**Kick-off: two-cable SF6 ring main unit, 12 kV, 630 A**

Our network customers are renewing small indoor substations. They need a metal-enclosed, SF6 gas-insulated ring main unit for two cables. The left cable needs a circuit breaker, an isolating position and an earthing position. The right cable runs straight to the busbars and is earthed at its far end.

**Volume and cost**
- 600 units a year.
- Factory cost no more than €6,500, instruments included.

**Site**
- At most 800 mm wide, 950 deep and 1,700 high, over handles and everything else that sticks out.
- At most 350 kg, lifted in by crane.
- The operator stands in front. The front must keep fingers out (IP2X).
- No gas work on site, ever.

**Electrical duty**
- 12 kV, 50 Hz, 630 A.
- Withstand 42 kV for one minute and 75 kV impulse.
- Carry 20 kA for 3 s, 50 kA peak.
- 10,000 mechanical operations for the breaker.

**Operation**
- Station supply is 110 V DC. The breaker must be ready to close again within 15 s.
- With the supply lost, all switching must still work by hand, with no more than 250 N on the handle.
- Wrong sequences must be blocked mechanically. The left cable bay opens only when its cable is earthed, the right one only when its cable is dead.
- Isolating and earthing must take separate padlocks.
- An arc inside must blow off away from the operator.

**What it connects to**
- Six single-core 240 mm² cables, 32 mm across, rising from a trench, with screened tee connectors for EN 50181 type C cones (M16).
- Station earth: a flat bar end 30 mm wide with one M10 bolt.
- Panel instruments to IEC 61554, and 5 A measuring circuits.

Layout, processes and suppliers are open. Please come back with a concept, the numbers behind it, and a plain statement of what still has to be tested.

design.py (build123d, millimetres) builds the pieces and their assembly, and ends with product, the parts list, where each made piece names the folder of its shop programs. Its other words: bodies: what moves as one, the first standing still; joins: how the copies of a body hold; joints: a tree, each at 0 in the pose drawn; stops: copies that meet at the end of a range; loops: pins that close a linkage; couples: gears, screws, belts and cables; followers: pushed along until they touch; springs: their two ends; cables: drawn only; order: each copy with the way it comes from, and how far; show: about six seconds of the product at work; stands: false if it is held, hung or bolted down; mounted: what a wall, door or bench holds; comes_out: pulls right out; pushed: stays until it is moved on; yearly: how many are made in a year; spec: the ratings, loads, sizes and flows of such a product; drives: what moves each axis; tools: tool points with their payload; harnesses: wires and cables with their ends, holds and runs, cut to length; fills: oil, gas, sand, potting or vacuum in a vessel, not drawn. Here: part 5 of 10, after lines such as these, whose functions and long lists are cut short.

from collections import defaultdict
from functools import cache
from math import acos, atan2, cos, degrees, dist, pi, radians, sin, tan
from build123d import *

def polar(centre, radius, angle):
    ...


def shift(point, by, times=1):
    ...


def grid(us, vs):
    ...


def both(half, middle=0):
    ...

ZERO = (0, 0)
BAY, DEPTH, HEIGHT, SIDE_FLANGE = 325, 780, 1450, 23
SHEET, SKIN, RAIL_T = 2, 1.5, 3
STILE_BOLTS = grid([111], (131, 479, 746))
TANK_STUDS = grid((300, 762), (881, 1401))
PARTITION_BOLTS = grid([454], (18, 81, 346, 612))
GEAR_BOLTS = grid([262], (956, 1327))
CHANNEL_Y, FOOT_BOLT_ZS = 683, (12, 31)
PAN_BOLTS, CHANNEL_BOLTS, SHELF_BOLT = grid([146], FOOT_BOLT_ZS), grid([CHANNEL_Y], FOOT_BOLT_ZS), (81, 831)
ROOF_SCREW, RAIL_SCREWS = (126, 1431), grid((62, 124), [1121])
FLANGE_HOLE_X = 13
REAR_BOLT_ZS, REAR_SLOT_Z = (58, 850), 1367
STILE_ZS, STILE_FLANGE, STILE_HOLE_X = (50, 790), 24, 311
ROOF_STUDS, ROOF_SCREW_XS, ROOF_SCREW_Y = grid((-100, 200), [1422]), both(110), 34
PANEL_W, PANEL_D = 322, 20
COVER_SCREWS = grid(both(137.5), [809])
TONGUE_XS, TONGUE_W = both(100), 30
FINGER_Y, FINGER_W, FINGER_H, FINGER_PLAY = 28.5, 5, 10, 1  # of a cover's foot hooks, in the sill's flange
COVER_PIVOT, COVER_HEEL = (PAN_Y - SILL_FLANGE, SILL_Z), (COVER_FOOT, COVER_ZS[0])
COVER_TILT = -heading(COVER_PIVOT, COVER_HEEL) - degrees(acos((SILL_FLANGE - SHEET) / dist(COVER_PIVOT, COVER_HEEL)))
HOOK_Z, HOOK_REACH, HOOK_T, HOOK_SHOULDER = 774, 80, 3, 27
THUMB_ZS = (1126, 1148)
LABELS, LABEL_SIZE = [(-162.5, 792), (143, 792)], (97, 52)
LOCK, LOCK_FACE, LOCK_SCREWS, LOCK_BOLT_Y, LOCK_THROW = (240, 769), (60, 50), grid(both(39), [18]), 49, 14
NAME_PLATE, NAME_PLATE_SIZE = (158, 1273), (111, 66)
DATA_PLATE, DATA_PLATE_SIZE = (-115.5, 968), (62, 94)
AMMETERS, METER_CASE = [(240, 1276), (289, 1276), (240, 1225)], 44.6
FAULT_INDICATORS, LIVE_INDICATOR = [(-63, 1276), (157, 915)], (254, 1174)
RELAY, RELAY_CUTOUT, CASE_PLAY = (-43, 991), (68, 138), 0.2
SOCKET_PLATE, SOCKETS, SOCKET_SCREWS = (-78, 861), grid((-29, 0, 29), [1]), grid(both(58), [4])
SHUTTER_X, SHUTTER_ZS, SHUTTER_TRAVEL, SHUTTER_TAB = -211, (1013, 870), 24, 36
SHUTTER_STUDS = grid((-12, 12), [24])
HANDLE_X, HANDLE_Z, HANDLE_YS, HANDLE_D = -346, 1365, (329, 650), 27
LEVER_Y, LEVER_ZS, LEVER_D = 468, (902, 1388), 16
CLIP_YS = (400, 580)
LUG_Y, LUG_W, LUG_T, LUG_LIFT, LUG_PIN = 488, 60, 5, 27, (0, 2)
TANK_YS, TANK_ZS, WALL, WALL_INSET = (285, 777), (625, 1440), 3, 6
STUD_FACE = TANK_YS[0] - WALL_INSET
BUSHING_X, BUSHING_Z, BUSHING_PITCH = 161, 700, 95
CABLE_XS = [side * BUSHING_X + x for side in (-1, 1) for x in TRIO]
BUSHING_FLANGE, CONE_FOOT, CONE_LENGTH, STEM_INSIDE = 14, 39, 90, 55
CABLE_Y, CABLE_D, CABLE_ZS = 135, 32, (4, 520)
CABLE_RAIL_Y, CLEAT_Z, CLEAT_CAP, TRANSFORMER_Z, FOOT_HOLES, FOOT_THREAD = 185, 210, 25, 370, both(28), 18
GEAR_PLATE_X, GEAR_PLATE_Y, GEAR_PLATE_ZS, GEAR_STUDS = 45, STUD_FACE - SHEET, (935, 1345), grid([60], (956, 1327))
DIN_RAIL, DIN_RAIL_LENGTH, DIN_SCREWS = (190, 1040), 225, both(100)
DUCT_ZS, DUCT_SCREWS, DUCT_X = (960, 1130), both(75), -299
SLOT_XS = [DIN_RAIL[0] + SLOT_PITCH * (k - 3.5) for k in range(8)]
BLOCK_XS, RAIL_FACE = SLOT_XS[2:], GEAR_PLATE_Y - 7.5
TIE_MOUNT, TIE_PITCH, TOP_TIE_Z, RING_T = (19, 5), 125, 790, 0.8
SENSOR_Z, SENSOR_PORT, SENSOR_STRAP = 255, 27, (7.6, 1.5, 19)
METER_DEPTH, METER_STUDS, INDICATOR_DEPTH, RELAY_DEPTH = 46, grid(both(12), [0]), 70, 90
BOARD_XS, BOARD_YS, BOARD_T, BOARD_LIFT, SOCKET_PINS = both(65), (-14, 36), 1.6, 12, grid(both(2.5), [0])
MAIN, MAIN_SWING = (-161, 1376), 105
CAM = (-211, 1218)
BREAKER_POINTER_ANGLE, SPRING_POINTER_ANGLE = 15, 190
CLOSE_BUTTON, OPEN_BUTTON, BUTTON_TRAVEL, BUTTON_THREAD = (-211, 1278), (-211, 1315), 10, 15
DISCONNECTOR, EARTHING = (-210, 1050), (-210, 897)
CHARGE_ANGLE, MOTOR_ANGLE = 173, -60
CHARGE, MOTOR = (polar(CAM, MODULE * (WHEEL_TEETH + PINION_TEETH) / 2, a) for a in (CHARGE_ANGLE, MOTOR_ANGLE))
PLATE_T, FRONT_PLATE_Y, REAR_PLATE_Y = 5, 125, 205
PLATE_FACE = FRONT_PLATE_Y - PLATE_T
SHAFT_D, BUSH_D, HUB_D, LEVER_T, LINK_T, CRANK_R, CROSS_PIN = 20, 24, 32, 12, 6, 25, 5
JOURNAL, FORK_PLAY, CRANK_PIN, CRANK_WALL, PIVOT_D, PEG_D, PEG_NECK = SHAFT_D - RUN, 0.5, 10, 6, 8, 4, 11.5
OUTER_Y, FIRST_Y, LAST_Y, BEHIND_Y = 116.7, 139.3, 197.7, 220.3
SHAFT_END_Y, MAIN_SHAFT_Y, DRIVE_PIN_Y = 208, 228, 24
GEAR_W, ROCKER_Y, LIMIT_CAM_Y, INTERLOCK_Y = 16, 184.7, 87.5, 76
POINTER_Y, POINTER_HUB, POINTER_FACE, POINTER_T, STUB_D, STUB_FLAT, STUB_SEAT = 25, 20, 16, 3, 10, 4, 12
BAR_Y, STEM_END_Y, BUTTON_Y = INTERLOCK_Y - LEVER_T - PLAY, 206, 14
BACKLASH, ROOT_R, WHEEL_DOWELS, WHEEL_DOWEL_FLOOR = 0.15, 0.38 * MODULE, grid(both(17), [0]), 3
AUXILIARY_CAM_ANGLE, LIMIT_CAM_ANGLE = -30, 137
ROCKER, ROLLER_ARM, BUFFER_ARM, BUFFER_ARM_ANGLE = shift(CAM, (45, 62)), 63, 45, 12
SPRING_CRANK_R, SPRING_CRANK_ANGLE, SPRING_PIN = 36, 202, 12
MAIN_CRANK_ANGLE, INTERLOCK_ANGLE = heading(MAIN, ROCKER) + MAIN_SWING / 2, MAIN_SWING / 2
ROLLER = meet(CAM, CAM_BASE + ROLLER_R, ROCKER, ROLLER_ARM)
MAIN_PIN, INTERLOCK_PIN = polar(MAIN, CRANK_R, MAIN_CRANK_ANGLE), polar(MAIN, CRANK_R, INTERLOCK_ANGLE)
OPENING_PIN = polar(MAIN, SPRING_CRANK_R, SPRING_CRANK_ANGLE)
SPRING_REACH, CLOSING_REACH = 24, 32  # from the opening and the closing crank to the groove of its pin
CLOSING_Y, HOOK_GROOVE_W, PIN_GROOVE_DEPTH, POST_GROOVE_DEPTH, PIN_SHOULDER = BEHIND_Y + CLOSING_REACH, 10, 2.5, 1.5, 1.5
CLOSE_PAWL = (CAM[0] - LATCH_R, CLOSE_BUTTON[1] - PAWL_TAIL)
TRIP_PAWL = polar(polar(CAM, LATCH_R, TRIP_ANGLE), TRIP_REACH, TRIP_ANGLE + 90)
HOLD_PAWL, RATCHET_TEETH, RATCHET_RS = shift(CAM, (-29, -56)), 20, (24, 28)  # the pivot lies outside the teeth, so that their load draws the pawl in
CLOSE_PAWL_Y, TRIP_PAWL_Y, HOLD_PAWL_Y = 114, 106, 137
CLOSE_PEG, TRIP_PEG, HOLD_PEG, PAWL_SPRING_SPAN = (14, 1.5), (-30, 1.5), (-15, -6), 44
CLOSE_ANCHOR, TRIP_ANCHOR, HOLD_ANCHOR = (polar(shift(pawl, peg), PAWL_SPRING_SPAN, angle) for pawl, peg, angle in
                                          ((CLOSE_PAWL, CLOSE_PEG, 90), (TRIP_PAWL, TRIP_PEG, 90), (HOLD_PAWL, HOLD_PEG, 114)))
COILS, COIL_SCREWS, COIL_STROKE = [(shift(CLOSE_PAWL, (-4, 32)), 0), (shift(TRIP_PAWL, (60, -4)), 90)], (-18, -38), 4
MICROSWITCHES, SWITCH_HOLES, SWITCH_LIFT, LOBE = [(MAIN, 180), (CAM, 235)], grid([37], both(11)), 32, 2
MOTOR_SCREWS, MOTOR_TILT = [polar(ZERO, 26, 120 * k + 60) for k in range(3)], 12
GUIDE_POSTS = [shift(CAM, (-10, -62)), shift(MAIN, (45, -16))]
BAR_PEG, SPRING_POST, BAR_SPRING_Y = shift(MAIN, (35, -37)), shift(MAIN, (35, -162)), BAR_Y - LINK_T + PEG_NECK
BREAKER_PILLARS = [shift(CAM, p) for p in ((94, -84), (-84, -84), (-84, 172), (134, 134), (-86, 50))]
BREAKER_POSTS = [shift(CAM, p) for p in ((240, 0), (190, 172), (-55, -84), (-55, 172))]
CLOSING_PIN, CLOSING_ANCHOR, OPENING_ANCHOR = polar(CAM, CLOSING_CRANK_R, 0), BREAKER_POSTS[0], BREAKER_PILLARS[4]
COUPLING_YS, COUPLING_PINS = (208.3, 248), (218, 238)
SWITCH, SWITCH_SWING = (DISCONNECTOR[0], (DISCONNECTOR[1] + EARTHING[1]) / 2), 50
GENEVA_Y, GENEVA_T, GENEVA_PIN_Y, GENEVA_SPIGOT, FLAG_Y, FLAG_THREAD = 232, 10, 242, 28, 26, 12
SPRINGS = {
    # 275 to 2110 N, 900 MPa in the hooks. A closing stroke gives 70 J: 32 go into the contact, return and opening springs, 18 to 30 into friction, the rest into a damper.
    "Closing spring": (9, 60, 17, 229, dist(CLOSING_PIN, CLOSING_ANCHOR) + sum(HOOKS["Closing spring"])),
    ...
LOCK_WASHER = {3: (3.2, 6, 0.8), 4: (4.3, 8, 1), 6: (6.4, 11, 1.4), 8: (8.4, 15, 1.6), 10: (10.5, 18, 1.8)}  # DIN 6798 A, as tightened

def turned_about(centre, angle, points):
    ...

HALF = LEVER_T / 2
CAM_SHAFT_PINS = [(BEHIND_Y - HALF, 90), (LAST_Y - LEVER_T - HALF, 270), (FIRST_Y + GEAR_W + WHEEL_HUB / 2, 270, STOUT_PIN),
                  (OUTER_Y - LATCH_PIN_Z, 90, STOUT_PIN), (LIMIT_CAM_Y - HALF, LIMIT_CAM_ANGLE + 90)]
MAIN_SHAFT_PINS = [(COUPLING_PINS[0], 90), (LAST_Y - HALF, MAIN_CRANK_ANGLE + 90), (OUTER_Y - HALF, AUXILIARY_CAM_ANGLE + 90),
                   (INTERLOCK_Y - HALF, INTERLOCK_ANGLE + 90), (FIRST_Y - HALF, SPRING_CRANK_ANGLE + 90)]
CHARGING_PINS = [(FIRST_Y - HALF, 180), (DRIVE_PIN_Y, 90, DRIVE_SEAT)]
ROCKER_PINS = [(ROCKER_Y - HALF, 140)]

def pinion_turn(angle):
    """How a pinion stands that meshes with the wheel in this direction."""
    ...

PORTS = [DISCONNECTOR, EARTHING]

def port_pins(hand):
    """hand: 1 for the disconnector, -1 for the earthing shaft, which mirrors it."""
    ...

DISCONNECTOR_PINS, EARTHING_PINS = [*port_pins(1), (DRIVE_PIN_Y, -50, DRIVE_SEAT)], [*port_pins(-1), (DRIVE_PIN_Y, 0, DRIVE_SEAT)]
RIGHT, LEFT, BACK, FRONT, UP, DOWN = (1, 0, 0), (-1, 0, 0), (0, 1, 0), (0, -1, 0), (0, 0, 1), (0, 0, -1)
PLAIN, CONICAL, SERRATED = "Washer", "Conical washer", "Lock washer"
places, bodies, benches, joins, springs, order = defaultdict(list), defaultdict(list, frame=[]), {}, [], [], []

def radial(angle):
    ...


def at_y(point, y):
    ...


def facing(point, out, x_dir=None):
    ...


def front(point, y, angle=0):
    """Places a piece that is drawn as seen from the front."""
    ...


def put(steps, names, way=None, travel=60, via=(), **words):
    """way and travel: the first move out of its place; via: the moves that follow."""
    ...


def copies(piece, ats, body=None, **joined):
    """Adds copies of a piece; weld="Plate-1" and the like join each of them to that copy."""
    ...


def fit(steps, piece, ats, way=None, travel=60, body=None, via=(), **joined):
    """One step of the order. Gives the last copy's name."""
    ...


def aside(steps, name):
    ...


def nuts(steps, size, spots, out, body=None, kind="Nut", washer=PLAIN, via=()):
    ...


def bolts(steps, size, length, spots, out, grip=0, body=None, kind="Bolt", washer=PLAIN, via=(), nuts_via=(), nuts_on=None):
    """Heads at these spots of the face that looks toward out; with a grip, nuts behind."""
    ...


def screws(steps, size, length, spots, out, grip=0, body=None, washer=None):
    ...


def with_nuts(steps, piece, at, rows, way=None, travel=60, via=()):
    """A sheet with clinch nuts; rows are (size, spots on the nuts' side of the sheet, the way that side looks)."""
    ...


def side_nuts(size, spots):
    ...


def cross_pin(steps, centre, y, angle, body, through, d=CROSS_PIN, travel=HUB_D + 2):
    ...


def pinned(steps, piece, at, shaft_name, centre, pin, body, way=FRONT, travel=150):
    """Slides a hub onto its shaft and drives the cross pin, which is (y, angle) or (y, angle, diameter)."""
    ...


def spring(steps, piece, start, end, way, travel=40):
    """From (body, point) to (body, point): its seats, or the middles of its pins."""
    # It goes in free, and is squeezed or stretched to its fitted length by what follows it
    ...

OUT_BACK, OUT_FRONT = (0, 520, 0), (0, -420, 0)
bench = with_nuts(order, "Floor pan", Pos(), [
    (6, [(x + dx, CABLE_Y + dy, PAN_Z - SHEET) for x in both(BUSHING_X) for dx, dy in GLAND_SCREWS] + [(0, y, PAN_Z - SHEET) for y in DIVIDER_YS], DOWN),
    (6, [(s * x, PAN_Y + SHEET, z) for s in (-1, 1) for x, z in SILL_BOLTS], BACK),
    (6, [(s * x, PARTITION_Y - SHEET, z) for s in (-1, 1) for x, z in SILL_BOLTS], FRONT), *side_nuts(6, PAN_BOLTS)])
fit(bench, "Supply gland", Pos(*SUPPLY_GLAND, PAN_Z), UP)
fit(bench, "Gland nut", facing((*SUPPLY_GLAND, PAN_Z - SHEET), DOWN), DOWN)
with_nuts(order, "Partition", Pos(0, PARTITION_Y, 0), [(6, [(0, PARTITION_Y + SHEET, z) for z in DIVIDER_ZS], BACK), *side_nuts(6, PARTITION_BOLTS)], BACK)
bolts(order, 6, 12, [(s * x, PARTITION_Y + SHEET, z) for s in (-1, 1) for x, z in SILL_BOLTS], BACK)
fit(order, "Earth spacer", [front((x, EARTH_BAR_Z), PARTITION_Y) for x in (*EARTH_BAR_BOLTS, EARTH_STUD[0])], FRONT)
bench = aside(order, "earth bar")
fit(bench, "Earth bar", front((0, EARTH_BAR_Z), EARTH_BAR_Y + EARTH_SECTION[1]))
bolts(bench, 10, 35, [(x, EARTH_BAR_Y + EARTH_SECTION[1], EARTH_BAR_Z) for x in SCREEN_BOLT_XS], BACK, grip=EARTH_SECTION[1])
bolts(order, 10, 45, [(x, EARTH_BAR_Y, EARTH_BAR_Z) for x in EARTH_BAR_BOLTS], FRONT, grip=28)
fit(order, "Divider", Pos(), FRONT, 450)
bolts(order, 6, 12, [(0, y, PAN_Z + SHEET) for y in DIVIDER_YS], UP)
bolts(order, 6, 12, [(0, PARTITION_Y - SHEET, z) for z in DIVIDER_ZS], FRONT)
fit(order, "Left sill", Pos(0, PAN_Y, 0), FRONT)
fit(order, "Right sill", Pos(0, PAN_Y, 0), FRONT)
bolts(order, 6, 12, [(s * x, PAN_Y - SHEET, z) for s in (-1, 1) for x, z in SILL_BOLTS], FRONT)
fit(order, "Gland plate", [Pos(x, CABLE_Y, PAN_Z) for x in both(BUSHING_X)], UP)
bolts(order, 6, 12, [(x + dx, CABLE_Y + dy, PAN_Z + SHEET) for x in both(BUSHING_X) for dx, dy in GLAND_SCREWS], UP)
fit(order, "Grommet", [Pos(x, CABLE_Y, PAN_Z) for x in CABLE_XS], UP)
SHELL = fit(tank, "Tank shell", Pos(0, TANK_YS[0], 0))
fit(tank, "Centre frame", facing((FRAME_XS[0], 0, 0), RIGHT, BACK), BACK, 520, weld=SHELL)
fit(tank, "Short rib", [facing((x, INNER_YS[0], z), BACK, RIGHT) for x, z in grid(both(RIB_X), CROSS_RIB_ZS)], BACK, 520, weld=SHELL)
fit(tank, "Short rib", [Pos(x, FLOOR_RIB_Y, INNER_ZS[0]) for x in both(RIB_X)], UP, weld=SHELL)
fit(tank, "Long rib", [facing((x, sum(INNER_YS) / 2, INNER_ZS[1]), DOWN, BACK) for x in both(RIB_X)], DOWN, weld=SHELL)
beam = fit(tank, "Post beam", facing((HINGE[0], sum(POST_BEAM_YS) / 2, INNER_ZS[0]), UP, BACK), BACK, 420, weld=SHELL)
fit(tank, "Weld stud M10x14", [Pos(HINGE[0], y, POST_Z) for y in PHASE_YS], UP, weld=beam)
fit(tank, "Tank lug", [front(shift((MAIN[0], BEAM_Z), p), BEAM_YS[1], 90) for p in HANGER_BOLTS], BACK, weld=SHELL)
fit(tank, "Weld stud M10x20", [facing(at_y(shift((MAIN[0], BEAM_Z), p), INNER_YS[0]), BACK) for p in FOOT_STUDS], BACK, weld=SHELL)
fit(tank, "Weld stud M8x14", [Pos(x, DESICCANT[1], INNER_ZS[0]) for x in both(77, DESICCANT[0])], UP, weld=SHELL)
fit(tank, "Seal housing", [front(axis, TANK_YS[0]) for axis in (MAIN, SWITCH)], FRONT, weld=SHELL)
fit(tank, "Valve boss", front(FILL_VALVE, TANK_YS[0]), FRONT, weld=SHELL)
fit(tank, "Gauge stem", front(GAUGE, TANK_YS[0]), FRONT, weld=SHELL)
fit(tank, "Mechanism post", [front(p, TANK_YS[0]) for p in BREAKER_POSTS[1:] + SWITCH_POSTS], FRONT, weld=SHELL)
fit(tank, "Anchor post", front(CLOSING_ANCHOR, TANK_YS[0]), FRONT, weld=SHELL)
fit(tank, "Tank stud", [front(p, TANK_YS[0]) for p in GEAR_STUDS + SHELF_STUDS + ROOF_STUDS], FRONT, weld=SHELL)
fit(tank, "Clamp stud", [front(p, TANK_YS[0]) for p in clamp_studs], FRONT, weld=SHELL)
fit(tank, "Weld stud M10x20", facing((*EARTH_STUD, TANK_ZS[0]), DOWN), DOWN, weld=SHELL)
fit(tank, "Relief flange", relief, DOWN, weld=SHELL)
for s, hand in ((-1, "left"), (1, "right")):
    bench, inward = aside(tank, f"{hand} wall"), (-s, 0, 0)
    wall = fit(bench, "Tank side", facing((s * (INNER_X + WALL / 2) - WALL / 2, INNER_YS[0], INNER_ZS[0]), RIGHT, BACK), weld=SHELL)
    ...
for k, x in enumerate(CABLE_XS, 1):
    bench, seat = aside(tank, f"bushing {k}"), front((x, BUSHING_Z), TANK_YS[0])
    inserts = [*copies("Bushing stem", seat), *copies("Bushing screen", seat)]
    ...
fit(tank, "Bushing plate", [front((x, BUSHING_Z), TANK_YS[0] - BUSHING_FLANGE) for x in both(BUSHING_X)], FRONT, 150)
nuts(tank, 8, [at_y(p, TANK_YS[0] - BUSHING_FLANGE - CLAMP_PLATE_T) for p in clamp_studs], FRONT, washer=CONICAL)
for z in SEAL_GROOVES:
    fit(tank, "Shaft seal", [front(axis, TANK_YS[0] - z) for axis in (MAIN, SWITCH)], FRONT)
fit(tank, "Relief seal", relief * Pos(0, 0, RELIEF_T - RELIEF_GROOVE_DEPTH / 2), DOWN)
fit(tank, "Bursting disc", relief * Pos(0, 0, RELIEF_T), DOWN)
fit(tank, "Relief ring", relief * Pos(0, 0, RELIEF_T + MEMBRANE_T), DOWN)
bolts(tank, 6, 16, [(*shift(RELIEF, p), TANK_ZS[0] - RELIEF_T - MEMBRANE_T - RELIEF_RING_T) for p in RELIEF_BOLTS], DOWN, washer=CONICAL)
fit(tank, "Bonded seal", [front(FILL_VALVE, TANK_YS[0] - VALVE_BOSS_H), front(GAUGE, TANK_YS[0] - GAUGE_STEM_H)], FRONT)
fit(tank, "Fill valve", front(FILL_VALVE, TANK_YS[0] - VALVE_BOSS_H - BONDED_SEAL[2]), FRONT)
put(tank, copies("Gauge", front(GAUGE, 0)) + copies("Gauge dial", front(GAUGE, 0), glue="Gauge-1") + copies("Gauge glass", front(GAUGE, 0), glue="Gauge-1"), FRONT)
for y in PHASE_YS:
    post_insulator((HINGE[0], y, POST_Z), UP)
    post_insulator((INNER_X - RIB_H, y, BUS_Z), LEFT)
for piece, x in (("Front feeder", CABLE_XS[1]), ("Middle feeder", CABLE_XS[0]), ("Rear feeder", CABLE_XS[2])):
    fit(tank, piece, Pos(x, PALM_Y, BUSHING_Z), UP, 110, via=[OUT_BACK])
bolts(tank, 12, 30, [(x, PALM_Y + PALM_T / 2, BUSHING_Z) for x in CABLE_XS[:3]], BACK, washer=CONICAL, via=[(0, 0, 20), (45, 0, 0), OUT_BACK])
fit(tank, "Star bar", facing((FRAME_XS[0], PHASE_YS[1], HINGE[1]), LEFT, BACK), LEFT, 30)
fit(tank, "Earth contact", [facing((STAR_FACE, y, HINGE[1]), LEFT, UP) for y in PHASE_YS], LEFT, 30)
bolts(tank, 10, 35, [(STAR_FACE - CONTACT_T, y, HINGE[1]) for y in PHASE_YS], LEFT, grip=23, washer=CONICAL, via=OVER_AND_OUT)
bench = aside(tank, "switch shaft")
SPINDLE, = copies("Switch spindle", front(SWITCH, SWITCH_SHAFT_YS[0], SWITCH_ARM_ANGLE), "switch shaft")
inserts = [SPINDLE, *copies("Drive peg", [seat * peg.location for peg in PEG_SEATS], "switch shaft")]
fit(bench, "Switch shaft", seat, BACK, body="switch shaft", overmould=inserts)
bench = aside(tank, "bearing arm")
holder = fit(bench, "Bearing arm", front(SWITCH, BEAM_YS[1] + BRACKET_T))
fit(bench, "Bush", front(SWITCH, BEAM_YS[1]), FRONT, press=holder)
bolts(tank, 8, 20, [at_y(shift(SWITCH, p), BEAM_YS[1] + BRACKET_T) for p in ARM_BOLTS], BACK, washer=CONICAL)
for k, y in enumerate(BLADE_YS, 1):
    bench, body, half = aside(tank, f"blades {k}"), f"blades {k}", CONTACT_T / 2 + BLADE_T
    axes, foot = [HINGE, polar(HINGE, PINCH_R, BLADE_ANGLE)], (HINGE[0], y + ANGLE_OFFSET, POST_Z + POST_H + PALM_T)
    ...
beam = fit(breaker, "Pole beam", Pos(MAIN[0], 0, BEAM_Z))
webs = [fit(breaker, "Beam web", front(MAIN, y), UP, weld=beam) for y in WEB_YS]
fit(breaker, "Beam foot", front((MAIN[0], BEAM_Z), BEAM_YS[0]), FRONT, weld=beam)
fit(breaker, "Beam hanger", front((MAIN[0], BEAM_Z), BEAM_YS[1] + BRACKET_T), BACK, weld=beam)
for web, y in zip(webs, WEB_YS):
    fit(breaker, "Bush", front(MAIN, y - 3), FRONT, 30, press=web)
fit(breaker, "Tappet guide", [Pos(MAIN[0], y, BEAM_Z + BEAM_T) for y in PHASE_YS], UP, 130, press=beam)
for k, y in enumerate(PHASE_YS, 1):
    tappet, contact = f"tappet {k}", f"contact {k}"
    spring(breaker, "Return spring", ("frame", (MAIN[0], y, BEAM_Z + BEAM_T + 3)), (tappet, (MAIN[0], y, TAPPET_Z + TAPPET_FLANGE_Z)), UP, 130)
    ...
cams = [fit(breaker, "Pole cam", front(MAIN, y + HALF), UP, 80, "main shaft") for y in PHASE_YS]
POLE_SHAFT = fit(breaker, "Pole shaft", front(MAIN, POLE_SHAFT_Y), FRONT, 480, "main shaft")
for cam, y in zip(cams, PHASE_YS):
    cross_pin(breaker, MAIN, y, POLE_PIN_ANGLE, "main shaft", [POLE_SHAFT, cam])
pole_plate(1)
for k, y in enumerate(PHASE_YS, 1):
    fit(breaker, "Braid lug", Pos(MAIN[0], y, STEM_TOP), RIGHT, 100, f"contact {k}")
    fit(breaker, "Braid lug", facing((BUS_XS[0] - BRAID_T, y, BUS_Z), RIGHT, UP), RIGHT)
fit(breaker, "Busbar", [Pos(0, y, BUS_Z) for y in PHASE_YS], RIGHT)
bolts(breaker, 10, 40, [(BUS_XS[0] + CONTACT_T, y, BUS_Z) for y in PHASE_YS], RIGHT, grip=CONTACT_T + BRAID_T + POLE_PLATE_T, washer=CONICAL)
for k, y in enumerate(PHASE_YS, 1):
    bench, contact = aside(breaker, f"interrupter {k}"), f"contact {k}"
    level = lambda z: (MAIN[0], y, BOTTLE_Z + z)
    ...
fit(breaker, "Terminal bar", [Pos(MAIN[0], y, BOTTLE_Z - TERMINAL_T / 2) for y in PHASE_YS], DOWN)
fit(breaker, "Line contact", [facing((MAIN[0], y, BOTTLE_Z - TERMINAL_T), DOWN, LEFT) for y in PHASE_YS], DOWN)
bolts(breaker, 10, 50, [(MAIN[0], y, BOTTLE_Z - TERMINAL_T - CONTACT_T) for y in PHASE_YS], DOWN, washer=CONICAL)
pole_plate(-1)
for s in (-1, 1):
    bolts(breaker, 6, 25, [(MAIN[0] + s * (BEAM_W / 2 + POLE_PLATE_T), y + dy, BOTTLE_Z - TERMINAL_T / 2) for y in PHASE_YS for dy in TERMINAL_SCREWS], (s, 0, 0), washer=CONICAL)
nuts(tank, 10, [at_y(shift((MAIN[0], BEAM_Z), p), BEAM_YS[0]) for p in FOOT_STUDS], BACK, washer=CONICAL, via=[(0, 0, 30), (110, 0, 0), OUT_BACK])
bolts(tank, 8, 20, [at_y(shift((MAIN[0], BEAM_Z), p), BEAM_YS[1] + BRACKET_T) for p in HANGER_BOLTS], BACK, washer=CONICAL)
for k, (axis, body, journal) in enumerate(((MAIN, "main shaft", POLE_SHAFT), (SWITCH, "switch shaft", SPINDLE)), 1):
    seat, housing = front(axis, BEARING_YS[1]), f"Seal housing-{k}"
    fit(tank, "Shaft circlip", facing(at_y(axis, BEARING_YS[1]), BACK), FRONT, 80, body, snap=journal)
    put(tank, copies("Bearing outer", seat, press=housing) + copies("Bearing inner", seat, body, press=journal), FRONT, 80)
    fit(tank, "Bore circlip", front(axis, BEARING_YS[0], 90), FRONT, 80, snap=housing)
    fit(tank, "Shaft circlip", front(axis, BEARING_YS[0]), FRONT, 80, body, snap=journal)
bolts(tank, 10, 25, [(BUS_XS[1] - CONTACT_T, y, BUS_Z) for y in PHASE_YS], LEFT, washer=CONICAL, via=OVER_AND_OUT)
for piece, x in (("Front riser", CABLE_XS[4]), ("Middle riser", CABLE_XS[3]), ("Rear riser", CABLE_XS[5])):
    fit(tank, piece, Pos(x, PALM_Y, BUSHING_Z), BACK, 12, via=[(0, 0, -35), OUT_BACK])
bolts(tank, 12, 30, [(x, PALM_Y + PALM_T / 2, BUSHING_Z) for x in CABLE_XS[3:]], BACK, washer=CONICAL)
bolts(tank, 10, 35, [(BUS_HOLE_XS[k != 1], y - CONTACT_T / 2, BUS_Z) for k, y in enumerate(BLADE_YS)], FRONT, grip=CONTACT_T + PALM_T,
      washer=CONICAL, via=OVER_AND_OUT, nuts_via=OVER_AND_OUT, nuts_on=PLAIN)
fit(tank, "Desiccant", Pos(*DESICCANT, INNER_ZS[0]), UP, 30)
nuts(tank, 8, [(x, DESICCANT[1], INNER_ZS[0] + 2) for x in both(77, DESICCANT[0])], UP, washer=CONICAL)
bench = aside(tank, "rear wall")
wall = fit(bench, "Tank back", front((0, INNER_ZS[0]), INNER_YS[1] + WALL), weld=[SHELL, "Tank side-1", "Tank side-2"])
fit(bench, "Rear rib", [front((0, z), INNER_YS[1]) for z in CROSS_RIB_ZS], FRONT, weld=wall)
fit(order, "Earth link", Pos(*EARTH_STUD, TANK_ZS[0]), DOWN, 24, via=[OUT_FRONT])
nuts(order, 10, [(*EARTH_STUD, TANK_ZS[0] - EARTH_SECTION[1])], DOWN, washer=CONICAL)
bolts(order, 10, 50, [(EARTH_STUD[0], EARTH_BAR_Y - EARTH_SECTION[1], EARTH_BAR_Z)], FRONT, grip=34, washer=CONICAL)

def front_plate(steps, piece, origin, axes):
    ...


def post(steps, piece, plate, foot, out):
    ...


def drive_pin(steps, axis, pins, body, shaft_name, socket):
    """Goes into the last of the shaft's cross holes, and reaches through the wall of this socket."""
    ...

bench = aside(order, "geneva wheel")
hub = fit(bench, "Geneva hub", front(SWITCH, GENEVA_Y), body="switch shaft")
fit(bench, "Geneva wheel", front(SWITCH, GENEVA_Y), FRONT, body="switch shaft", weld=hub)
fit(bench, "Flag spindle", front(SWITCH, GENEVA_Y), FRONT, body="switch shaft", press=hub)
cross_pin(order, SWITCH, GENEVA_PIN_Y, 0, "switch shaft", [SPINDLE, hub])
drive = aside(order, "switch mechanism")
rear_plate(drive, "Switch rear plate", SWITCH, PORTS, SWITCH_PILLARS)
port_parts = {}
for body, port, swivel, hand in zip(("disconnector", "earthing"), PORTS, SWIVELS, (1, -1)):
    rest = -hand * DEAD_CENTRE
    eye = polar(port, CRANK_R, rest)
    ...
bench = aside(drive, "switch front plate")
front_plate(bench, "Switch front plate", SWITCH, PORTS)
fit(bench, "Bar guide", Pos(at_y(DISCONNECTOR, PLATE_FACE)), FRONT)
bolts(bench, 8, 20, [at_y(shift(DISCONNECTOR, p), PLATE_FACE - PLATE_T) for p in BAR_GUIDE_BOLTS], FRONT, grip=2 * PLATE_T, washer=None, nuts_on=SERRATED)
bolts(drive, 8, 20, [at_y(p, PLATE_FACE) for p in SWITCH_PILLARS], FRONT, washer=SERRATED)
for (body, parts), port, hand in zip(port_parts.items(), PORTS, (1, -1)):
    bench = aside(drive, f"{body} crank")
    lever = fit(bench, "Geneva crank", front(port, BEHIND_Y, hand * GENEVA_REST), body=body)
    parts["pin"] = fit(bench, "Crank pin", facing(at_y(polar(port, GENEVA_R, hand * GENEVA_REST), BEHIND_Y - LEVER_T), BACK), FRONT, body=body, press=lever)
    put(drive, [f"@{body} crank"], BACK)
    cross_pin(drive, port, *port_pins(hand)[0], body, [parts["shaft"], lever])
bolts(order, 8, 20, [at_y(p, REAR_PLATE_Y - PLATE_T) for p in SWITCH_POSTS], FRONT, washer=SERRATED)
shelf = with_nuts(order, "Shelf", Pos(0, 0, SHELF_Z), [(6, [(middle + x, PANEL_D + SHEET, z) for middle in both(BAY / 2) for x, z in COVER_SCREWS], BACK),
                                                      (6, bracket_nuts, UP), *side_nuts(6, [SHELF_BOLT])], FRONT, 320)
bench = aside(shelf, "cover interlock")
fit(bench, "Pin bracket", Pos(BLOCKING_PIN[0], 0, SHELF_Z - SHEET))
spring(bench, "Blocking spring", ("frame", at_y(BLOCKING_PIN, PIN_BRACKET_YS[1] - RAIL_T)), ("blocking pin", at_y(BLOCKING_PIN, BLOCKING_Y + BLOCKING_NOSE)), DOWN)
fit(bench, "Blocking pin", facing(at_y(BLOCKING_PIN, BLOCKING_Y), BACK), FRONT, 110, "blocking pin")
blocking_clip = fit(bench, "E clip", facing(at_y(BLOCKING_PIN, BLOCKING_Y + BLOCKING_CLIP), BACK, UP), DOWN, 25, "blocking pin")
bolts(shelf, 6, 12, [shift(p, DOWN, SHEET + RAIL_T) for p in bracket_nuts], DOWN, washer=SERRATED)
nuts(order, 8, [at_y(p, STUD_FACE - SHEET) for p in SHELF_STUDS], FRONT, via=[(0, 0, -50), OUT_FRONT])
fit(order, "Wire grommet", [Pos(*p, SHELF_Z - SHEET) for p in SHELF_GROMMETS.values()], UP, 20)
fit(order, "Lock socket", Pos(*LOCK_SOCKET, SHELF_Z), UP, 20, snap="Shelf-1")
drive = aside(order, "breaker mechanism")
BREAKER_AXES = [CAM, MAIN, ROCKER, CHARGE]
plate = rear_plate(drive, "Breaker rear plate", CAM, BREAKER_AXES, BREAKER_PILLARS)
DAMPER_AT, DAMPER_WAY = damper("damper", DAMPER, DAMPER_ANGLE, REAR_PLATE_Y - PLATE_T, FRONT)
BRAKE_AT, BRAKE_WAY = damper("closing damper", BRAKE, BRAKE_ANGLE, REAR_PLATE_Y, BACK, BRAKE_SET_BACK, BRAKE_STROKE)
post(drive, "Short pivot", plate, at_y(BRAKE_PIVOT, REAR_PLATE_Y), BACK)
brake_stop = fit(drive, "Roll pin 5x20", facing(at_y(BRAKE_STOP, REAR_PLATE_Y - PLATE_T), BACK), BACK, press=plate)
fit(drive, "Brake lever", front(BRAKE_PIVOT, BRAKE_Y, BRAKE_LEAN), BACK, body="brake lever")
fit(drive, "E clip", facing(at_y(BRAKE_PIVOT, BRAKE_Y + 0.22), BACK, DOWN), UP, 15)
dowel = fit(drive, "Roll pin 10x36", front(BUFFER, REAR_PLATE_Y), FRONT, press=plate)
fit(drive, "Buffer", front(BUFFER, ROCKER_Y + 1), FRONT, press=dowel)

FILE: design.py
y = FIRST_Y + SPRING_REACH
spring(drive, "Opening spring", ("main shaft", at_y(OPENING_PIN, y)), ("frame", at_y(OPENING_ANCHOR, y)), FRONT, 90)

bench = aside(drive, "main shaft")
MAIN_SHAFT = fit(bench, "Main shaft", front(MAIN, MAIN_SHAFT_Y), body="main shaft")

MAIN_CRANK = pinned(bench, "Crank", front(MAIN, LAST_Y, MAIN_CRANK_ANGLE), MAIN_SHAFT, MAIN, MAIN_SHAFT_PINS[1], "main shaft", BACK)
MAIN_CRANK_PIN = fit(bench, "Crank pin", front(MAIN_PIN, LAST_Y), BACK, body="main shaft", press=MAIN_CRANK)
lever = pinned(bench, "Spring crank", front(MAIN, FIRST_Y, SPRING_CRANK_ANGLE), MAIN_SHAFT, MAIN, MAIN_SHAFT_PINS[4], "main shaft")
fit(bench, "Spring pin", facing(at_y(OPENING_PIN, FIRST_Y - LEVER_T), BACK), BACK, 14, "main shaft", press=lever)
put(drive, ["@main shaft"], FRONT, 140)

bench = aside(drive, "rocker")
spindle = fit(bench, "Rocker shaft", front(ROCKER, SHAFT_END_Y), body="rocker")
rocker = pinned(bench, "Rocker", front(ROCKER, ROCKER_Y), spindle, ROCKER, ROCKER_PINS[0], "rocker")
put(bench, copies("Track roller stud", front(ROLLER, ROCKER_Y), "rocker") + copies("Track roller", front(ROLLER, ROCKER_Y), "track roller"), BACK)
fit(bench, "Lock washer M10", front(ROLLER, ROCKER_Y - LEVER_T), FRONT, 25, "rocker")
fit(bench, "Roller nut", front(ROLLER, ROCKER_Y - LEVER_T - LOCK_WASHER[10][2]), FRONT, 20, "rocker")
put(drive, ["@rocker"], FRONT, 210)

bench = aside(drive, "cam shaft")
CAM_SHAFT = fit(bench, "Cam shaft", front(CAM, BEHIND_Y), body="cam shaft")
pinned(bench, "Closing cam", front(CAM, LAST_Y), CAM_SHAFT, CAM, CAM_SHAFT_PINS[1], "cam shaft", BACK)
gear = pinned(bench, "Gear wheel", front(CAM, FIRST_Y + GEAR_W), CAM_SHAFT, CAM, CAM_SHAFT_PINS[2], "cam shaft", FRONT, 170)
ratchet = fit(bench, "Ratchet", front(CAM, FIRST_Y), FRONT, 150, "cam shaft")
fit(bench, "Roll pin 6x24", [front(shift(CAM, p), FIRST_Y + LEVER_T) for p in WHEEL_DOWELS], FRONT, body="cam shaft", press=[gear, ratchet])
put(drive, ["@cam shaft"], FRONT, 230)

bench = aside(drive, "charging shaft")
CHARGING_SHAFT = fit(bench, "Charging shaft", front(CHARGE, SHAFT_END_Y), body="charging shaft")
pinned(bench, "Pinion", front(CHARGE, FIRST_Y + GEAR_W), CHARGING_SHAFT, CHARGE, CHARGING_PINS[0], "charging shaft", FRONT, 160)
put(drive, ["@charging shaft"], FRONT, 220)
BUTTONS = {"close button": CLOSE_BUTTON, "open button": OPEN_BUTTON}
for body, axis in BUTTONS.items():
    seat = REAR_PLATE_Y - PLATE_T - SPRINGS["Button spring"][4]
    spring(drive, "Button spring", ("frame", at_y(axis, REAR_PLATE_Y - PLATE_T)), (body, at_y(axis, seat)), FRONT, 200)
    fit(drive, "Washer M8", front(axis, seat), FRONT, 130, body)


def pawl(steps, piece, on, pivot, y, peg, anchor, out, peg_out):
    """A pawl on its post, which stands toward out, with its spring on the side peg_out."""
    body, face, near = piece.lower(), *((FRONT_PLATE_Y, y - LINK_T) if out == BACK else (PLATE_FACE, y))
    post(steps, on, FRONT_PLATE, at_y(pivot, face), out)
    peg_y = y - LINK_T if peg_out == BACK else y
    spring_y = peg_y + PEG_NECK * peg_out[1]
    length = 27 if peg_out == out else 16
    fit(steps, f"Spring peg 4x{length}", facing(at_y(anchor, spring_y - (length - 4.5) * out[1]), out), out, 30, press=FRONT_PLATE)
    bench = aside(steps, body)
    name = fit(bench, piece, front(pivot, y), body=body)
    fit(bench, "Spring peg 4x16", facing(at_y(shift(pivot, peg), peg_y), peg_out), peg_out, body=body, press=name)
    put(steps, ["@" + body], out, 120)
    fit(steps, "E clip", facing(at_y(pivot, near + (LINK_T + 0.22) * out[1]), out, DOWN), UP, 15)
    spring(steps, "Pawl spring", (body, at_y(shift(pivot, peg), spring_y)), ("frame", at_y(anchor, spring_y)), out if peg_out == out else LEFT, 140)


bench = aside(drive, "breaker front plate")
FRONT_PLATE = front_plate(bench, "Breaker front plate", CAM, BREAKER_AXES)
put(bench, copies("Motor", front(MOTOR, PLATE_FACE, MOTOR_TILT)) + copies("Motor shaft", front(MOTOR, FIRST_Y + GEAR_W), "motor shaft"), FRONT)
bolts(bench, 6, 16, [at_y(p, FRONT_PLATE_Y) for p in turned_about(MOTOR, MOTOR_TILT, MOTOR_SCREWS)], BACK, washer=SERRATED)
pinned(bench, "Pinion", front(MOTOR, FIRST_Y + GEAR_W, pinion_turn(MOTOR_ANGLE)), "Motor shaft-1", MOTOR, (FIRST_Y - HALF, pinion_turn(MOTOR_ANGLE)), "motor shaft", BACK)
for (tip, angle), body in zip(COILS, ("close coil", "trip coil")):
    put(bench, copies("Release coil", front(tip, PLATE_FACE, angle)) + copies("Coil plunger", front(tip, PLATE_FACE, angle), body), FRONT)
    screws(bench, 4, 10, [at_y(polar(tip, back, angle), FRONT_PLATE_Y) for back in COIL_SCREWS], BACK, washer=SERRATED)
pawl(bench, "Hold pawl", "Short pivot", HOLD_PAWL, HOLD_PAWL_Y, HOLD_PEG, HOLD_ANCHOR, BACK, BACK)
pawl(bench, "Close pawl", "Close pivot", CLOSE_PAWL, CLOSE_PAWL_Y, CLOSE_PEG, CLOSE_ANCHOR, FRONT, FRONT)
pawl(bench, "Trip pawl", "Long pivot", TRIP_PAWL, TRIP_PAWL_Y, TRIP_PEG, TRIP_ANCHOR, FRONT, BACK)
for p in GUIDE_POSTS:
    post(bench, "Guide post", FRONT_PLATE, at_y(p, PLATE_FACE), FRONT)
fit(bench, "Spring post", front(SPRING_POST, PLATE_FACE), FRONT, press=FRONT_PLATE)
put(drive, ["@breaker front plate"], FRONT, 170)
bolts(drive, 8, 20, [at_y(p, PLATE_FACE) for p in BREAKER_PILLARS], FRONT, washer=SERRATED)
button_clips = []
for (body, axis), piece in zip(BUTTONS.items(), ("Close stem", "Open stem")):
    fit(drive, piece, front(axis, STEM_END_Y), FRONT, 220, body)
    button_clips.append(fit(drive, "E clip", front(axis, FRONT_PLATE_Y + 0.7), LEFT, 25, body))

pinned(drive, "Latch wheel", front(CAM, OUTER_Y), CAM_SHAFT, CAM, CAM_SHAFT_PINS[3], "cam shaft")
pinned(drive, "Switch cam", front(MAIN, OUTER_Y, AUXILIARY_CAM_ANGLE), MAIN_SHAFT, MAIN, MAIN_SHAFT_PINS[2], "main shaft")
pinned(drive, "Switch cam", front(CAM, LIMIT_CAM_Y, LIMIT_CAM_ANGLE), CAM_SHAFT, CAM, CAM_SHAFT_PINS[4], "cam shaft")
fit(drive, "Switch spacer", [front(p, PLATE_FACE) for p in turned_about(*MICROSWITCHES[1], SWITCH_HOLES)], FRONT, 130)
for (centre, angle), body, lift in zip(MICROSWITCHES, ("auxiliary switch", "limit switch"), (0, SWITCH_LIFT)):
    seat = front(centre, PLATE_FACE - lift, angle)
    put(drive, copies("Microswitch", seat) + copies("Microswitch plunger", seat, body), FRONT, 130)
    screws(drive, 3, 16, [at_y(p, PLATE_FACE - lift - 10) for p in turned_about(centre, angle, SWITCH_HOLES)], FRONT, washer=SERRATED)
lever = pinned(drive, "Crank", front(MAIN, INTERLOCK_Y, INTERLOCK_ANGLE), MAIN_SHAFT, MAIN, MAIN_SHAFT_PINS[3], "main shaft")
bench = aside(drive, "interlock bar")
bar = fit(bench, "Interlock bar", front(INTERLOCK_PIN, BAR_Y), body="interlock bar")
fit(bench, "Spring peg 4x16", facing(at_y(BAR_PEG, BAR_Y - LINK_T), BACK), BACK, body="interlock bar", press=bar)
put(drive, ["@interlock bar"], FRONT, 80)
YOKE_PIN = fit(drive, "Link pin", front(INTERLOCK_PIN, INTERLOCK_Y), FRONT, 80, "main shaft", press=lever)
fit(drive, "E clip", [front(p, BAR_Y - LINK_T - 0.22) for p in GUIDE_POSTS], LEFT, 25)
spring(drive, "Interlock spring", ("interlock bar", at_y(BAR_PEG, BAR_SPRING_Y)), ("frame", at_y(SPRING_POST, BAR_SPRING_Y)), RIGHT, 140)
lever = pinned(drive, "Closing crank", front(CAM, BEHIND_Y), CAM_SHAFT, CAM, CAM_SHAFT_PINS[0], "cam shaft", BACK)
fit(drive, "Closing pin", facing(at_y(CLOSING_PIN, BEHIND_Y - LEVER_T), BACK), BACK, body="cam shaft", press=lever)
sleeve = pinned(drive, "Coupling", front(MAIN, COUPLING_YS[1]), MAIN_SHAFT, MAIN, MAIN_SHAFT_PINS[0], "main shaft", BACK)
drive_pin(drive, CHARGE, CHARGING_PINS, "charging shaft", CHARGING_SHAFT, 0)
for piece, axis, angle, body in (("Breaker pointer", MAIN, BREAKER_POINTER_ANGLE, "main shaft"), ("Spring pointer", CAM, SPRING_POINTER_ANGLE, "cam shaft")):
    bench = aside(drive, piece.lower())
    disc = fit(bench, "Pointer disc", front(axis, POINTER_Y, angle), body=body)
    fit(bench, piece, front(axis, POINTER_Y - POINTER_FACE, angle), FRONT, body=body, glue=disc)
    put(drive, ["@" + piece.lower()], FRONT)
    fit(drive, "Set screw M4x6", facing(at_y(polar(axis, STUB_FLAT + 6, angle), POINTER_Y - STUB_SEAT / 2), radial(angle)), radial(angle), 20, body)
for body, axis in BUTTONS.items():
    fit(drive, "Push button", front(axis, BUTTON_Y), FRONT, body=body)
spring(order, "Closing spring", ("cam shaft", at_y(CLOSING_PIN, CLOSING_Y)), ("frame", at_y(CLOSING_ANCHOR, CLOSING_Y)), FRONT, 300)
put(order, ["@breaker mechanism"], FRONT, 280)
bolts(order, 8, 20, [at_y(p, REAR_PLATE_Y - PLATE_T) for p in BREAKER_POSTS], FRONT, washer=SERRATED)
cross_pin(order, MAIN, COUPLING_PINS[1], 90, "main shaft", [POLE_SHAFT, sleeve])

# ---------------------------------------------------------------- Cable bays, control gear and side sheets

between_cables = lambda x: [(sum(CABLE_XS[1:3] if x < 0 else CABLE_XS[3:5]) / 2 - x, 0, 0), OUT_FRONT]
fit(order, "Cable connector", [front((x, BUSHING_Z), TANK_YS[0] - CONE_FOOT) for x in CABLE_XS], FRONT, 280)
fit(order, "Cable rail", [Pos(0, CABLE_RAIL_Y, z) for z in (CLEAT_Z, TRANSFORMER_Z)], LEFT, 680)
for s in (-1, 1):
    fit(order, "Stile", facing((s * BAY, 0, sum(STILE_ZS) / 2), (0, 0, -s), (-s, 0, 0)), (s, 0, 0))
    bolts(order, 6, 16, [(s * STILE_HOLE_X, CABLE_RAIL_Y - SHEET, z) for z in (CLEAT_Z, TRANSFORMER_Z)], FRONT, grip=SHEET + RAIL_T, via=[(-20 * s, 0, 0), OUT_FRONT])
for piece, z in (("Cleat base", CLEAT_Z), ("Current transformer", TRANSFORMER_Z)):
    xs = CABLE_XS if z == CLEAT_Z else CABLE_XS[:3]
    fit(order, piece, [Pos(x, CABLE_Y, z) for x in xs], FRONT, 220)
    bolts(order, 6, 20, [(x + dx, CABLE_RAIL_Y + RAIL_T, z) for x in xs for dx in FOOT_HOLES], BACK, via=[(0, 20, 0), (0, 0, 45), OUT_FRONT])
for k, x in enumerate(CABLE_XS, 1):
    fit(order, "Cable tail", Pos(x, CABLE_Y, CABLE_ZS[0]), DOWN, 540, crimp=f"Cable connector-{k}")
    sensor = fit(order, "Fault sensor", Pos(x, CABLE_Y, SENSOR_Z), BACK, 22, via=between_cables(x))
    fit(order, "Sensor strap", Pos(x, CABLE_Y, SENSOR_Z), tie=[f"Cable tail-{k}", sensor])
    order[-1]["in_place"] = "tied"
fit(order, "Cleat cap", [Pos(x, CABLE_Y, CLEAT_Z) for x in CABLE_XS], FRONT, 150)
bolts(order, 6, 40, [(x + dx, CABLE_Y - CLEAT_CAP, CLEAT_Z) for x in CABLE_XS for dx in FOOT_HOLES], FRONT)

rail_spots = [(DIN_RAIL[0] + x, DIN_RAIL[1]) for x in DIN_SCREWS]
duct_spots, angle_spots = [(DIN_RAIL[0] + x, z) for x, z in grid(DUCT_SCREWS, DUCT_ZS)], [(DUCT_X, DUCT_ZS[1] + z) for z in DUCT_SCREWS]
for piece, spots, way in (("Gear plate", rail_spots + duct_spots, FRONT), ("Duct angle", angle_spots, LEFT)):
    bench = with_nuts(order, piece, Pos(0, GEAR_PLATE_Y + SHEET, 0), [(4, [at_y(p, GEAR_PLATE_Y + SHEET) for p in spots], BACK), side_nuts(6, GEAR_BOLTS)[way == FRONT]], way, 320)
fit(bench, "Side duct", front((DUCT_X, DUCT_ZS[1]), GEAR_PLATE_Y, 90), FRONT)
screws(bench, 4, 6, [at_y(p, GEAR_PLATE_Y - 1.5) for p in angle_spots], FRONT)
fit(bench, "Side duct lid", places["Side duct"][0], FRONT, snap="Side duct-1")  # this duct is for the station's wires from the left knockout
nuts(order, 8, [at_y(p, GEAR_PLATE_Y) for p in GEAR_STUDS], FRONT)
rail = fit(order, "DIN rail", front(DIN_RAIL, GEAR_PLATE_Y), FRONT)
screws(order, 4, 6, [at_y(p, GEAR_PLATE_Y - 1) for p in rail_spots], FRONT)
ducts = [fit(order, "Wiring duct", front((DIN_RAIL[0], z), GEAR_PLATE_Y), FRONT) for z in DUCT_ZS]
screws(order, 4, 6, [at_y(p, GEAR_PLATE_Y - 1.5) for p in duct_spots], FRONT)
on_rail = lambda piece, x: fit(order, piece, front((x, DIN_RAIL[1]), RAIL_FACE), FRONT, snap=rail)
on_rail("Control breaker", SLOT_XS[0])
BLOCKS = {"plus": "Supply block", "minus": "Supply block", "signals": "Terminal", "earth": "Earth block", "transformers": "Test block", "meters": "Test block"}
blocks = {name: (on_rail(piece, x), x) for (name, piece), x in zip(BLOCKS.items(), BLOCK_XS)}
for x in (SLOT_XS[0] - 21, SLOT_XS[0] + 21, BLOCK_XS[0] - 15.6, BLOCK_XS[-1] + 15.6):
    on_rail("End clamp", x)

with_nuts(order, "Roof", Pos(0, 0, HEIGHT - SKIN), [(4, [(middle + x, ROOF_SCREW_Y, HEIGHT - SKIN - SHEET) for middle in both(BAY / 2) for x in ROOF_SCREW_XS], DOWN),
                                                   *side_nuts(4, [ROOF_SCREW])], FRONT, 20, [(0, 0, 60)])
nuts(order, 8, [at_y(p, STUD_FACE - SHEET) for p in ROOF_STUDS], FRONT, via=[(0, 0, -10), (110, 0, 0), OUT_FRONT])
lug_pins = []

for s, hand in ((-1, "Left"), (1, "Right")):
    out, face, hole_x = (s, 0, 0), s * (BAY + SHEET), s * (BAY + FLANGE_HOLE_X)
    bench = with_nuts(order, f"{hand} side sheet", Pos(s * BAY, 0, 0), [(6, [(hole_x, DEPTH - SHEET, z) for z in REAR_BOLT_ZS], FRONT)], out)
    fit(bench, "Lug plate", Pos(hole_x, LUG_Y, HEIGHT - SHEET - LUG_T), DOWN, 20, weld=f"{hand} side sheet-1")
    bench.insert(1, bench.pop())  # while the sheet is still bare
    lug = fit(bench, "Lifting lug", facing((hole_x, LUG_Y, HEIGHT), RIGHT, BACK), DOWN, 30, f"{hand.lower()} lug")
    lug_pins.append(fit(bench, "Roll pin 4x14", facing((hole_x - 7, LUG_Y, HEIGHT + 2), RIGHT), out, 30, f"{hand.lower()} lug", press=lug))
    if s < 0:
        fit(bench, "Handle clip", [facing((face, y, HANDLE_Z), LEFT, UP) for y in CLIP_YS], LEFT)
        fit(bench, "Rivet", [facing((face - 0.8, y, HANDLE_Z), LEFT) for y in CLIP_YS], LEFT)
        with_nuts(order, "Rear channel", Pos(0, CHANNEL_Y, 0), side_nuts(6, CHANNEL_BOLTS), BACK, 160)
        with_nuts(order, "Middle rail", Pos(0, 0, sum(THUMB_ZS) / 2),
                  [(4, [(x, PANEL_D + SHEET, z) for x in both(BAY / 2) for z in THUMB_ZS], BACK), *side_nuts(4, RAIL_SCREWS)], FRONT, 160)
    nuts(order, 8, [(face, *p) for p in TANK_STUDS], out)
    bolts(order, 8, 16, [(face, *p) for p in STILE_BOLTS], out, grip=2 * SHEET, nuts_via=[(-10 * s, 0, 0), OUT_FRONT])
    bolts(order, 6, 12, [(face, *p) for p in (*PARTITION_BOLTS, *GEAR_BOLTS, *PAN_BOLTS, *CHANNEL_BOLTS, SHELF_BOLT)], out)
    screws(order, 4, 10, [(face, *p) for p in (ROOF_SCREW, *RAIL_SCREWS)], out)
fit(order, "Rear sheet", Pos(0, DEPTH, 0), BACK)
bolts(order, 6, 12, [(x, DEPTH + SHEET, z) for x in both(BAY + FLANGE_HOLE_X) for z in REAR_BOLT_ZS], BACK)
WIRED = len(order)  # the wiring's steps go in here

# ---------------------------------------------------------------- Cable covers and their interlocks

cover_screws = {}
for middle, hand, label in zip(both(BAY / 2), ("Left", "Right"), LABELS):
    body = f"{hand.lower()} cover"
    bench, spots = aside(order, body), [(middle + x, z) for x, z in COVER_SCREWS]
    cover = fit(bench, f"{hand} cable cover", Pos(middle, 0, 0), body=body)
    fit(bench, "Cover spacer", [front(p, PANEL_D) for p in spots], BACK, body=body, weld=cover)
    fit(bench, "Foot hook", [Pos(middle + x - HOOK_T / 2, 0, 0) for x in TONGUE_XS], BACK, body=body, weld=cover)
    if middle < 0:
        fit(bench, "Cover hook", Pos(EARTHING[0], SHEET, HOOK_Z), BACK, body=body, weld=cover)
    else:
        put(bench, copies("Lock case", front(LOCK, 0), body) + copies("Lock bolt", facing(at_y(shift(LOCK, (-LOCK_THROW, 0)), LOCK_BOLT_Y), RIGHT), "lock bolt"), BACK)
        fit(bench, "Lock bezel", front(LOCK, 0), FRONT, body=body)
        screws(bench, 4, 10, [at_y(shift(LOCK, p), SHEET + 3) for p in LOCK_SCREWS], BACK, body=body)
    fit(bench, "Warning plate", front(label, 0), FRONT, body=body, glue=cover)
    put(order, ["@" + body], (0, *polar(ZERO, 1, 90 + COVER_TILT)), FINGER_H, [(0, -120, 0)], turn={"at": (middle, *COVER_PIVOT), "axis": RIGHT, "angle": COVER_TILT})
    for k, p in enumerate(spots, 1):
        screws(order, 6, 30, [at_y(p, 0)], FRONT, body=f"{body} screw {k}")
        cover_screws[f"{body} screw {k}"] = (body, at_y(p, 0))

for (body, parts), port, hand, piece in zip(port_parts.items(), PORTS, (1, -1), ("Lock disc", "Lock sector")):
    bench = aside(order, piece.lower())
    hub = fit(bench, "Lock hub", front(port, INTERLOCK_Y), body=body)
    fit(bench, piece, front(port, INTERLOCK_Y - LEVER_T), FRONT, body=body, weld=hub)
    put(order, ["@" + piece.lower()], FRONT, 100, **({} if hand > 0 else {"turn": {"at": at_y(port, INTERLOCK_Y), "axis": BACK, "angle": 168}}))
    cross_pin(order, port, *port_pins(hand)[2], body, [parts["shaft"], hub], travel=64)
    drive_pin(order, port, DISCONNECTOR_PINS if hand > 0 else EARTHING_PINS, body, parts["shaft"], hand > 0)
fit(order, "Position flag", front(SWITCH, FLAG_Y), FRONT, body="switch shaft")
screws(order, 4, 10, [at_y(SWITCH, FLAG_Y - SKIN)], FRONT, body="switch shaft", washer=SERRATED)


# ---------------------------------------------------------------- Fascias

def start_fascia(piece, x, screw_z):
    steps = aside(order, piece.lower())
    name = fit(steps, piece, Pos(x, 0, 0))
    fit(steps, "Fascia spacer", front((x, screw_z), PANEL_D), BACK, weld=name)
    put(order, ["@" + piece.lower()], FRONT, 120)
    return steps, name


def fault_indicator(steps, centre, fascia):
    put(steps, copies("Fault indicator", front(centre, 0), snap=fascia) + copies("Reset button", front(shift(centre, (29, -7)), -8.5)), FRONT, 90)


bench, fascia = start_fascia("Switch fascia", -BAY / 2, THUMB_ZS[0])
fit(bench, "Padlock tab", [Pos(SHUTTER_X, SKIN, z) for z in SHUTTER_ZS], BACK, weld=fascia)
shutter_parts = {}
for name, port, hand in zip(("Disconnector shutter", "Earthing shutter"), PORTS, (1, -1)):
    spots = [shift(port, (hand * x, z)) for x, z in SHUTTER_STUDS]
    studs = [fit(bench, "Weld stud M4x10", facing(at_y(p, SKIN), BACK), BACK, weld=fascia) for p in spots]
    fit(bench, name, Pos(at_y(port, SKIN + 0.1)), BACK, body=name.lower())
    washer = fit(bench, "Wave washer", [facing(at_y(p, 2 * SKIN + 0.1), BACK) for p in spots], BACK)
    nuts(bench, 4, [at_y(p, 2 * SKIN + 0.6) for p in spots], BACK, kind="Lock nut", washer=None)
    shutter_parts[name] = (port, hand, studs, washer)
fit(bench, "Data plate", front(DATA_PLATE, 0), FRONT, glue=fascia)
put(bench, copies("Relay", front(RELAY, 0), snap=fascia) + copies("Relay display", front(RELAY, 0)), FRONT, 110)
holder = fit(bench, "Socket plate", front(SOCKET_PLATE, 0), FRONT)
sockets = [fit(bench, "Test socket", front(shift(SOCKET_PLATE, p), -3), FRONT, snap=holder) for p in SOCKETS]
fit(bench, "Board spacer", [front(shift(SOCKET_PLATE, p), SKIN + BOARD_LIFT) for p in SOCKET_SCREWS], BACK)
fit(bench, "Indicator board", facing(at_y(SOCKET_PLATE, SKIN + BOARD_LIFT), BACK, LEFT), BACK, 100, solder=sockets)
screws(bench, 4, 25, [at_y(shift(SOCKET_PLATE, p), -3) for p in SOCKET_SCREWS], FRONT, grip=3 + SKIN + BOARD_LIFT + BOARD_T)

bench, fascia = start_fascia("Cable fascia", BAY / 2, THUMB_ZS[0])
fault_indicator(bench, FAULT_INDICATORS[1], fascia)

bench, fascia = start_fascia("Breaker fascia", -BAY / 2, THUMB_ZS[1])
fault_indicator(bench, FAULT_INDICATORS[0], fascia)
fit(bench, "Button guard", [front(axis, 0) for axis in BUTTONS.values()], FRONT, snap=fascia)

bench, fascia = start_fascia("Meter fascia", BAY / 2, THUMB_ZS[1])
fit(bench, "Name plate", front(NAME_PLATE, 0), FRONT, glue=fascia)
for centre in AMMETERS:
    case = copies("Ammeter", front(centre, 0))
    # Dial and glass come clipped into the bought meter
    put(bench, case + copies("Ammeter dial", front(centre, 0), glue=case) + copies("Ammeter glass", front(centre, 0), glue=case), FRONT, 80)
    fit(bench, "Meter clamp", front(centre, 0), BACK, 80, snap=case)
    nuts(bench, 4, [at_y(shift(centre, stud), METER_DEPTH + RING_T) for stud in METER_STUDS], BACK)
put(bench, copies("Live indicator", front(LIVE_INDICATOR, 0), snap=fascia) + copies("Live indicator lamps", front(LIVE_INDICATOR, 0)), FRONT, 90)
fit(order, "Thumb screw", [front(p, 0) for p in grid(both(BAY / 2), THUMB_ZS)], FRONT)
screws(order, 4, 10, [(middle + x, ROOF_SCREW_Y, HEIGHT) for middle in both(BAY / 2) for x in ROOF_SCREW_XS], UP)

# ---------------------------------------------------------------- Keys and handle

KEY = shift(LOCK, (22, -14))
bench = aside(order, "keys")
key = fit(bench, "Key", front(KEY, -10, 90), body="keys")
put(bench, copies("Key ring", front(shift(KEY, (0, -8)), -25), "keys", linked=key), in_place="opened")
put(bench, copies("Key", facing(at_y(polar(shift(KEY, (0, -8)), 8 + 15, -70), -25), radial(110), BACK), "keys", linked="Key ring-1"), along="Key ring-1")
put(order, ["@keys"], FRONT)

bench = aside(order, "handle")
tube = fit(bench, "Handle tube", front((HANDLE_X, HANDLE_Z), HANDLE_YS[1]), clamp=["Handle clip-1", "Handle clip-2"])
fit(bench, "Handle lever", Pos(HANDLE_X, LEVER_Y, LEVER_ZS[0]), DOWN, weld=tube)
put(order, ["@handle"], LEFT)

# ---------------------------------------------------------------- Wiring: but for that of mechanism and covers, it is laid once the side sheets are on

wiring, harnesses = [], []
PHASES = {"L1": "brown", "L2": "black", "L3": "grey"}
PLUS, MINUS, SIGNAL, EARTH = "1 mm2 red", "1 mm2 blue", "1 mm2 grey", "2.5 mm2 green-yellow"


def end(on, by, at, out, row=None, **words):
    return {"on": on, "by": by, "at": at, "out": out, **({"row": row} if row else {}), **words}


def fork(at, along):
    return {"at": at, "along": along}
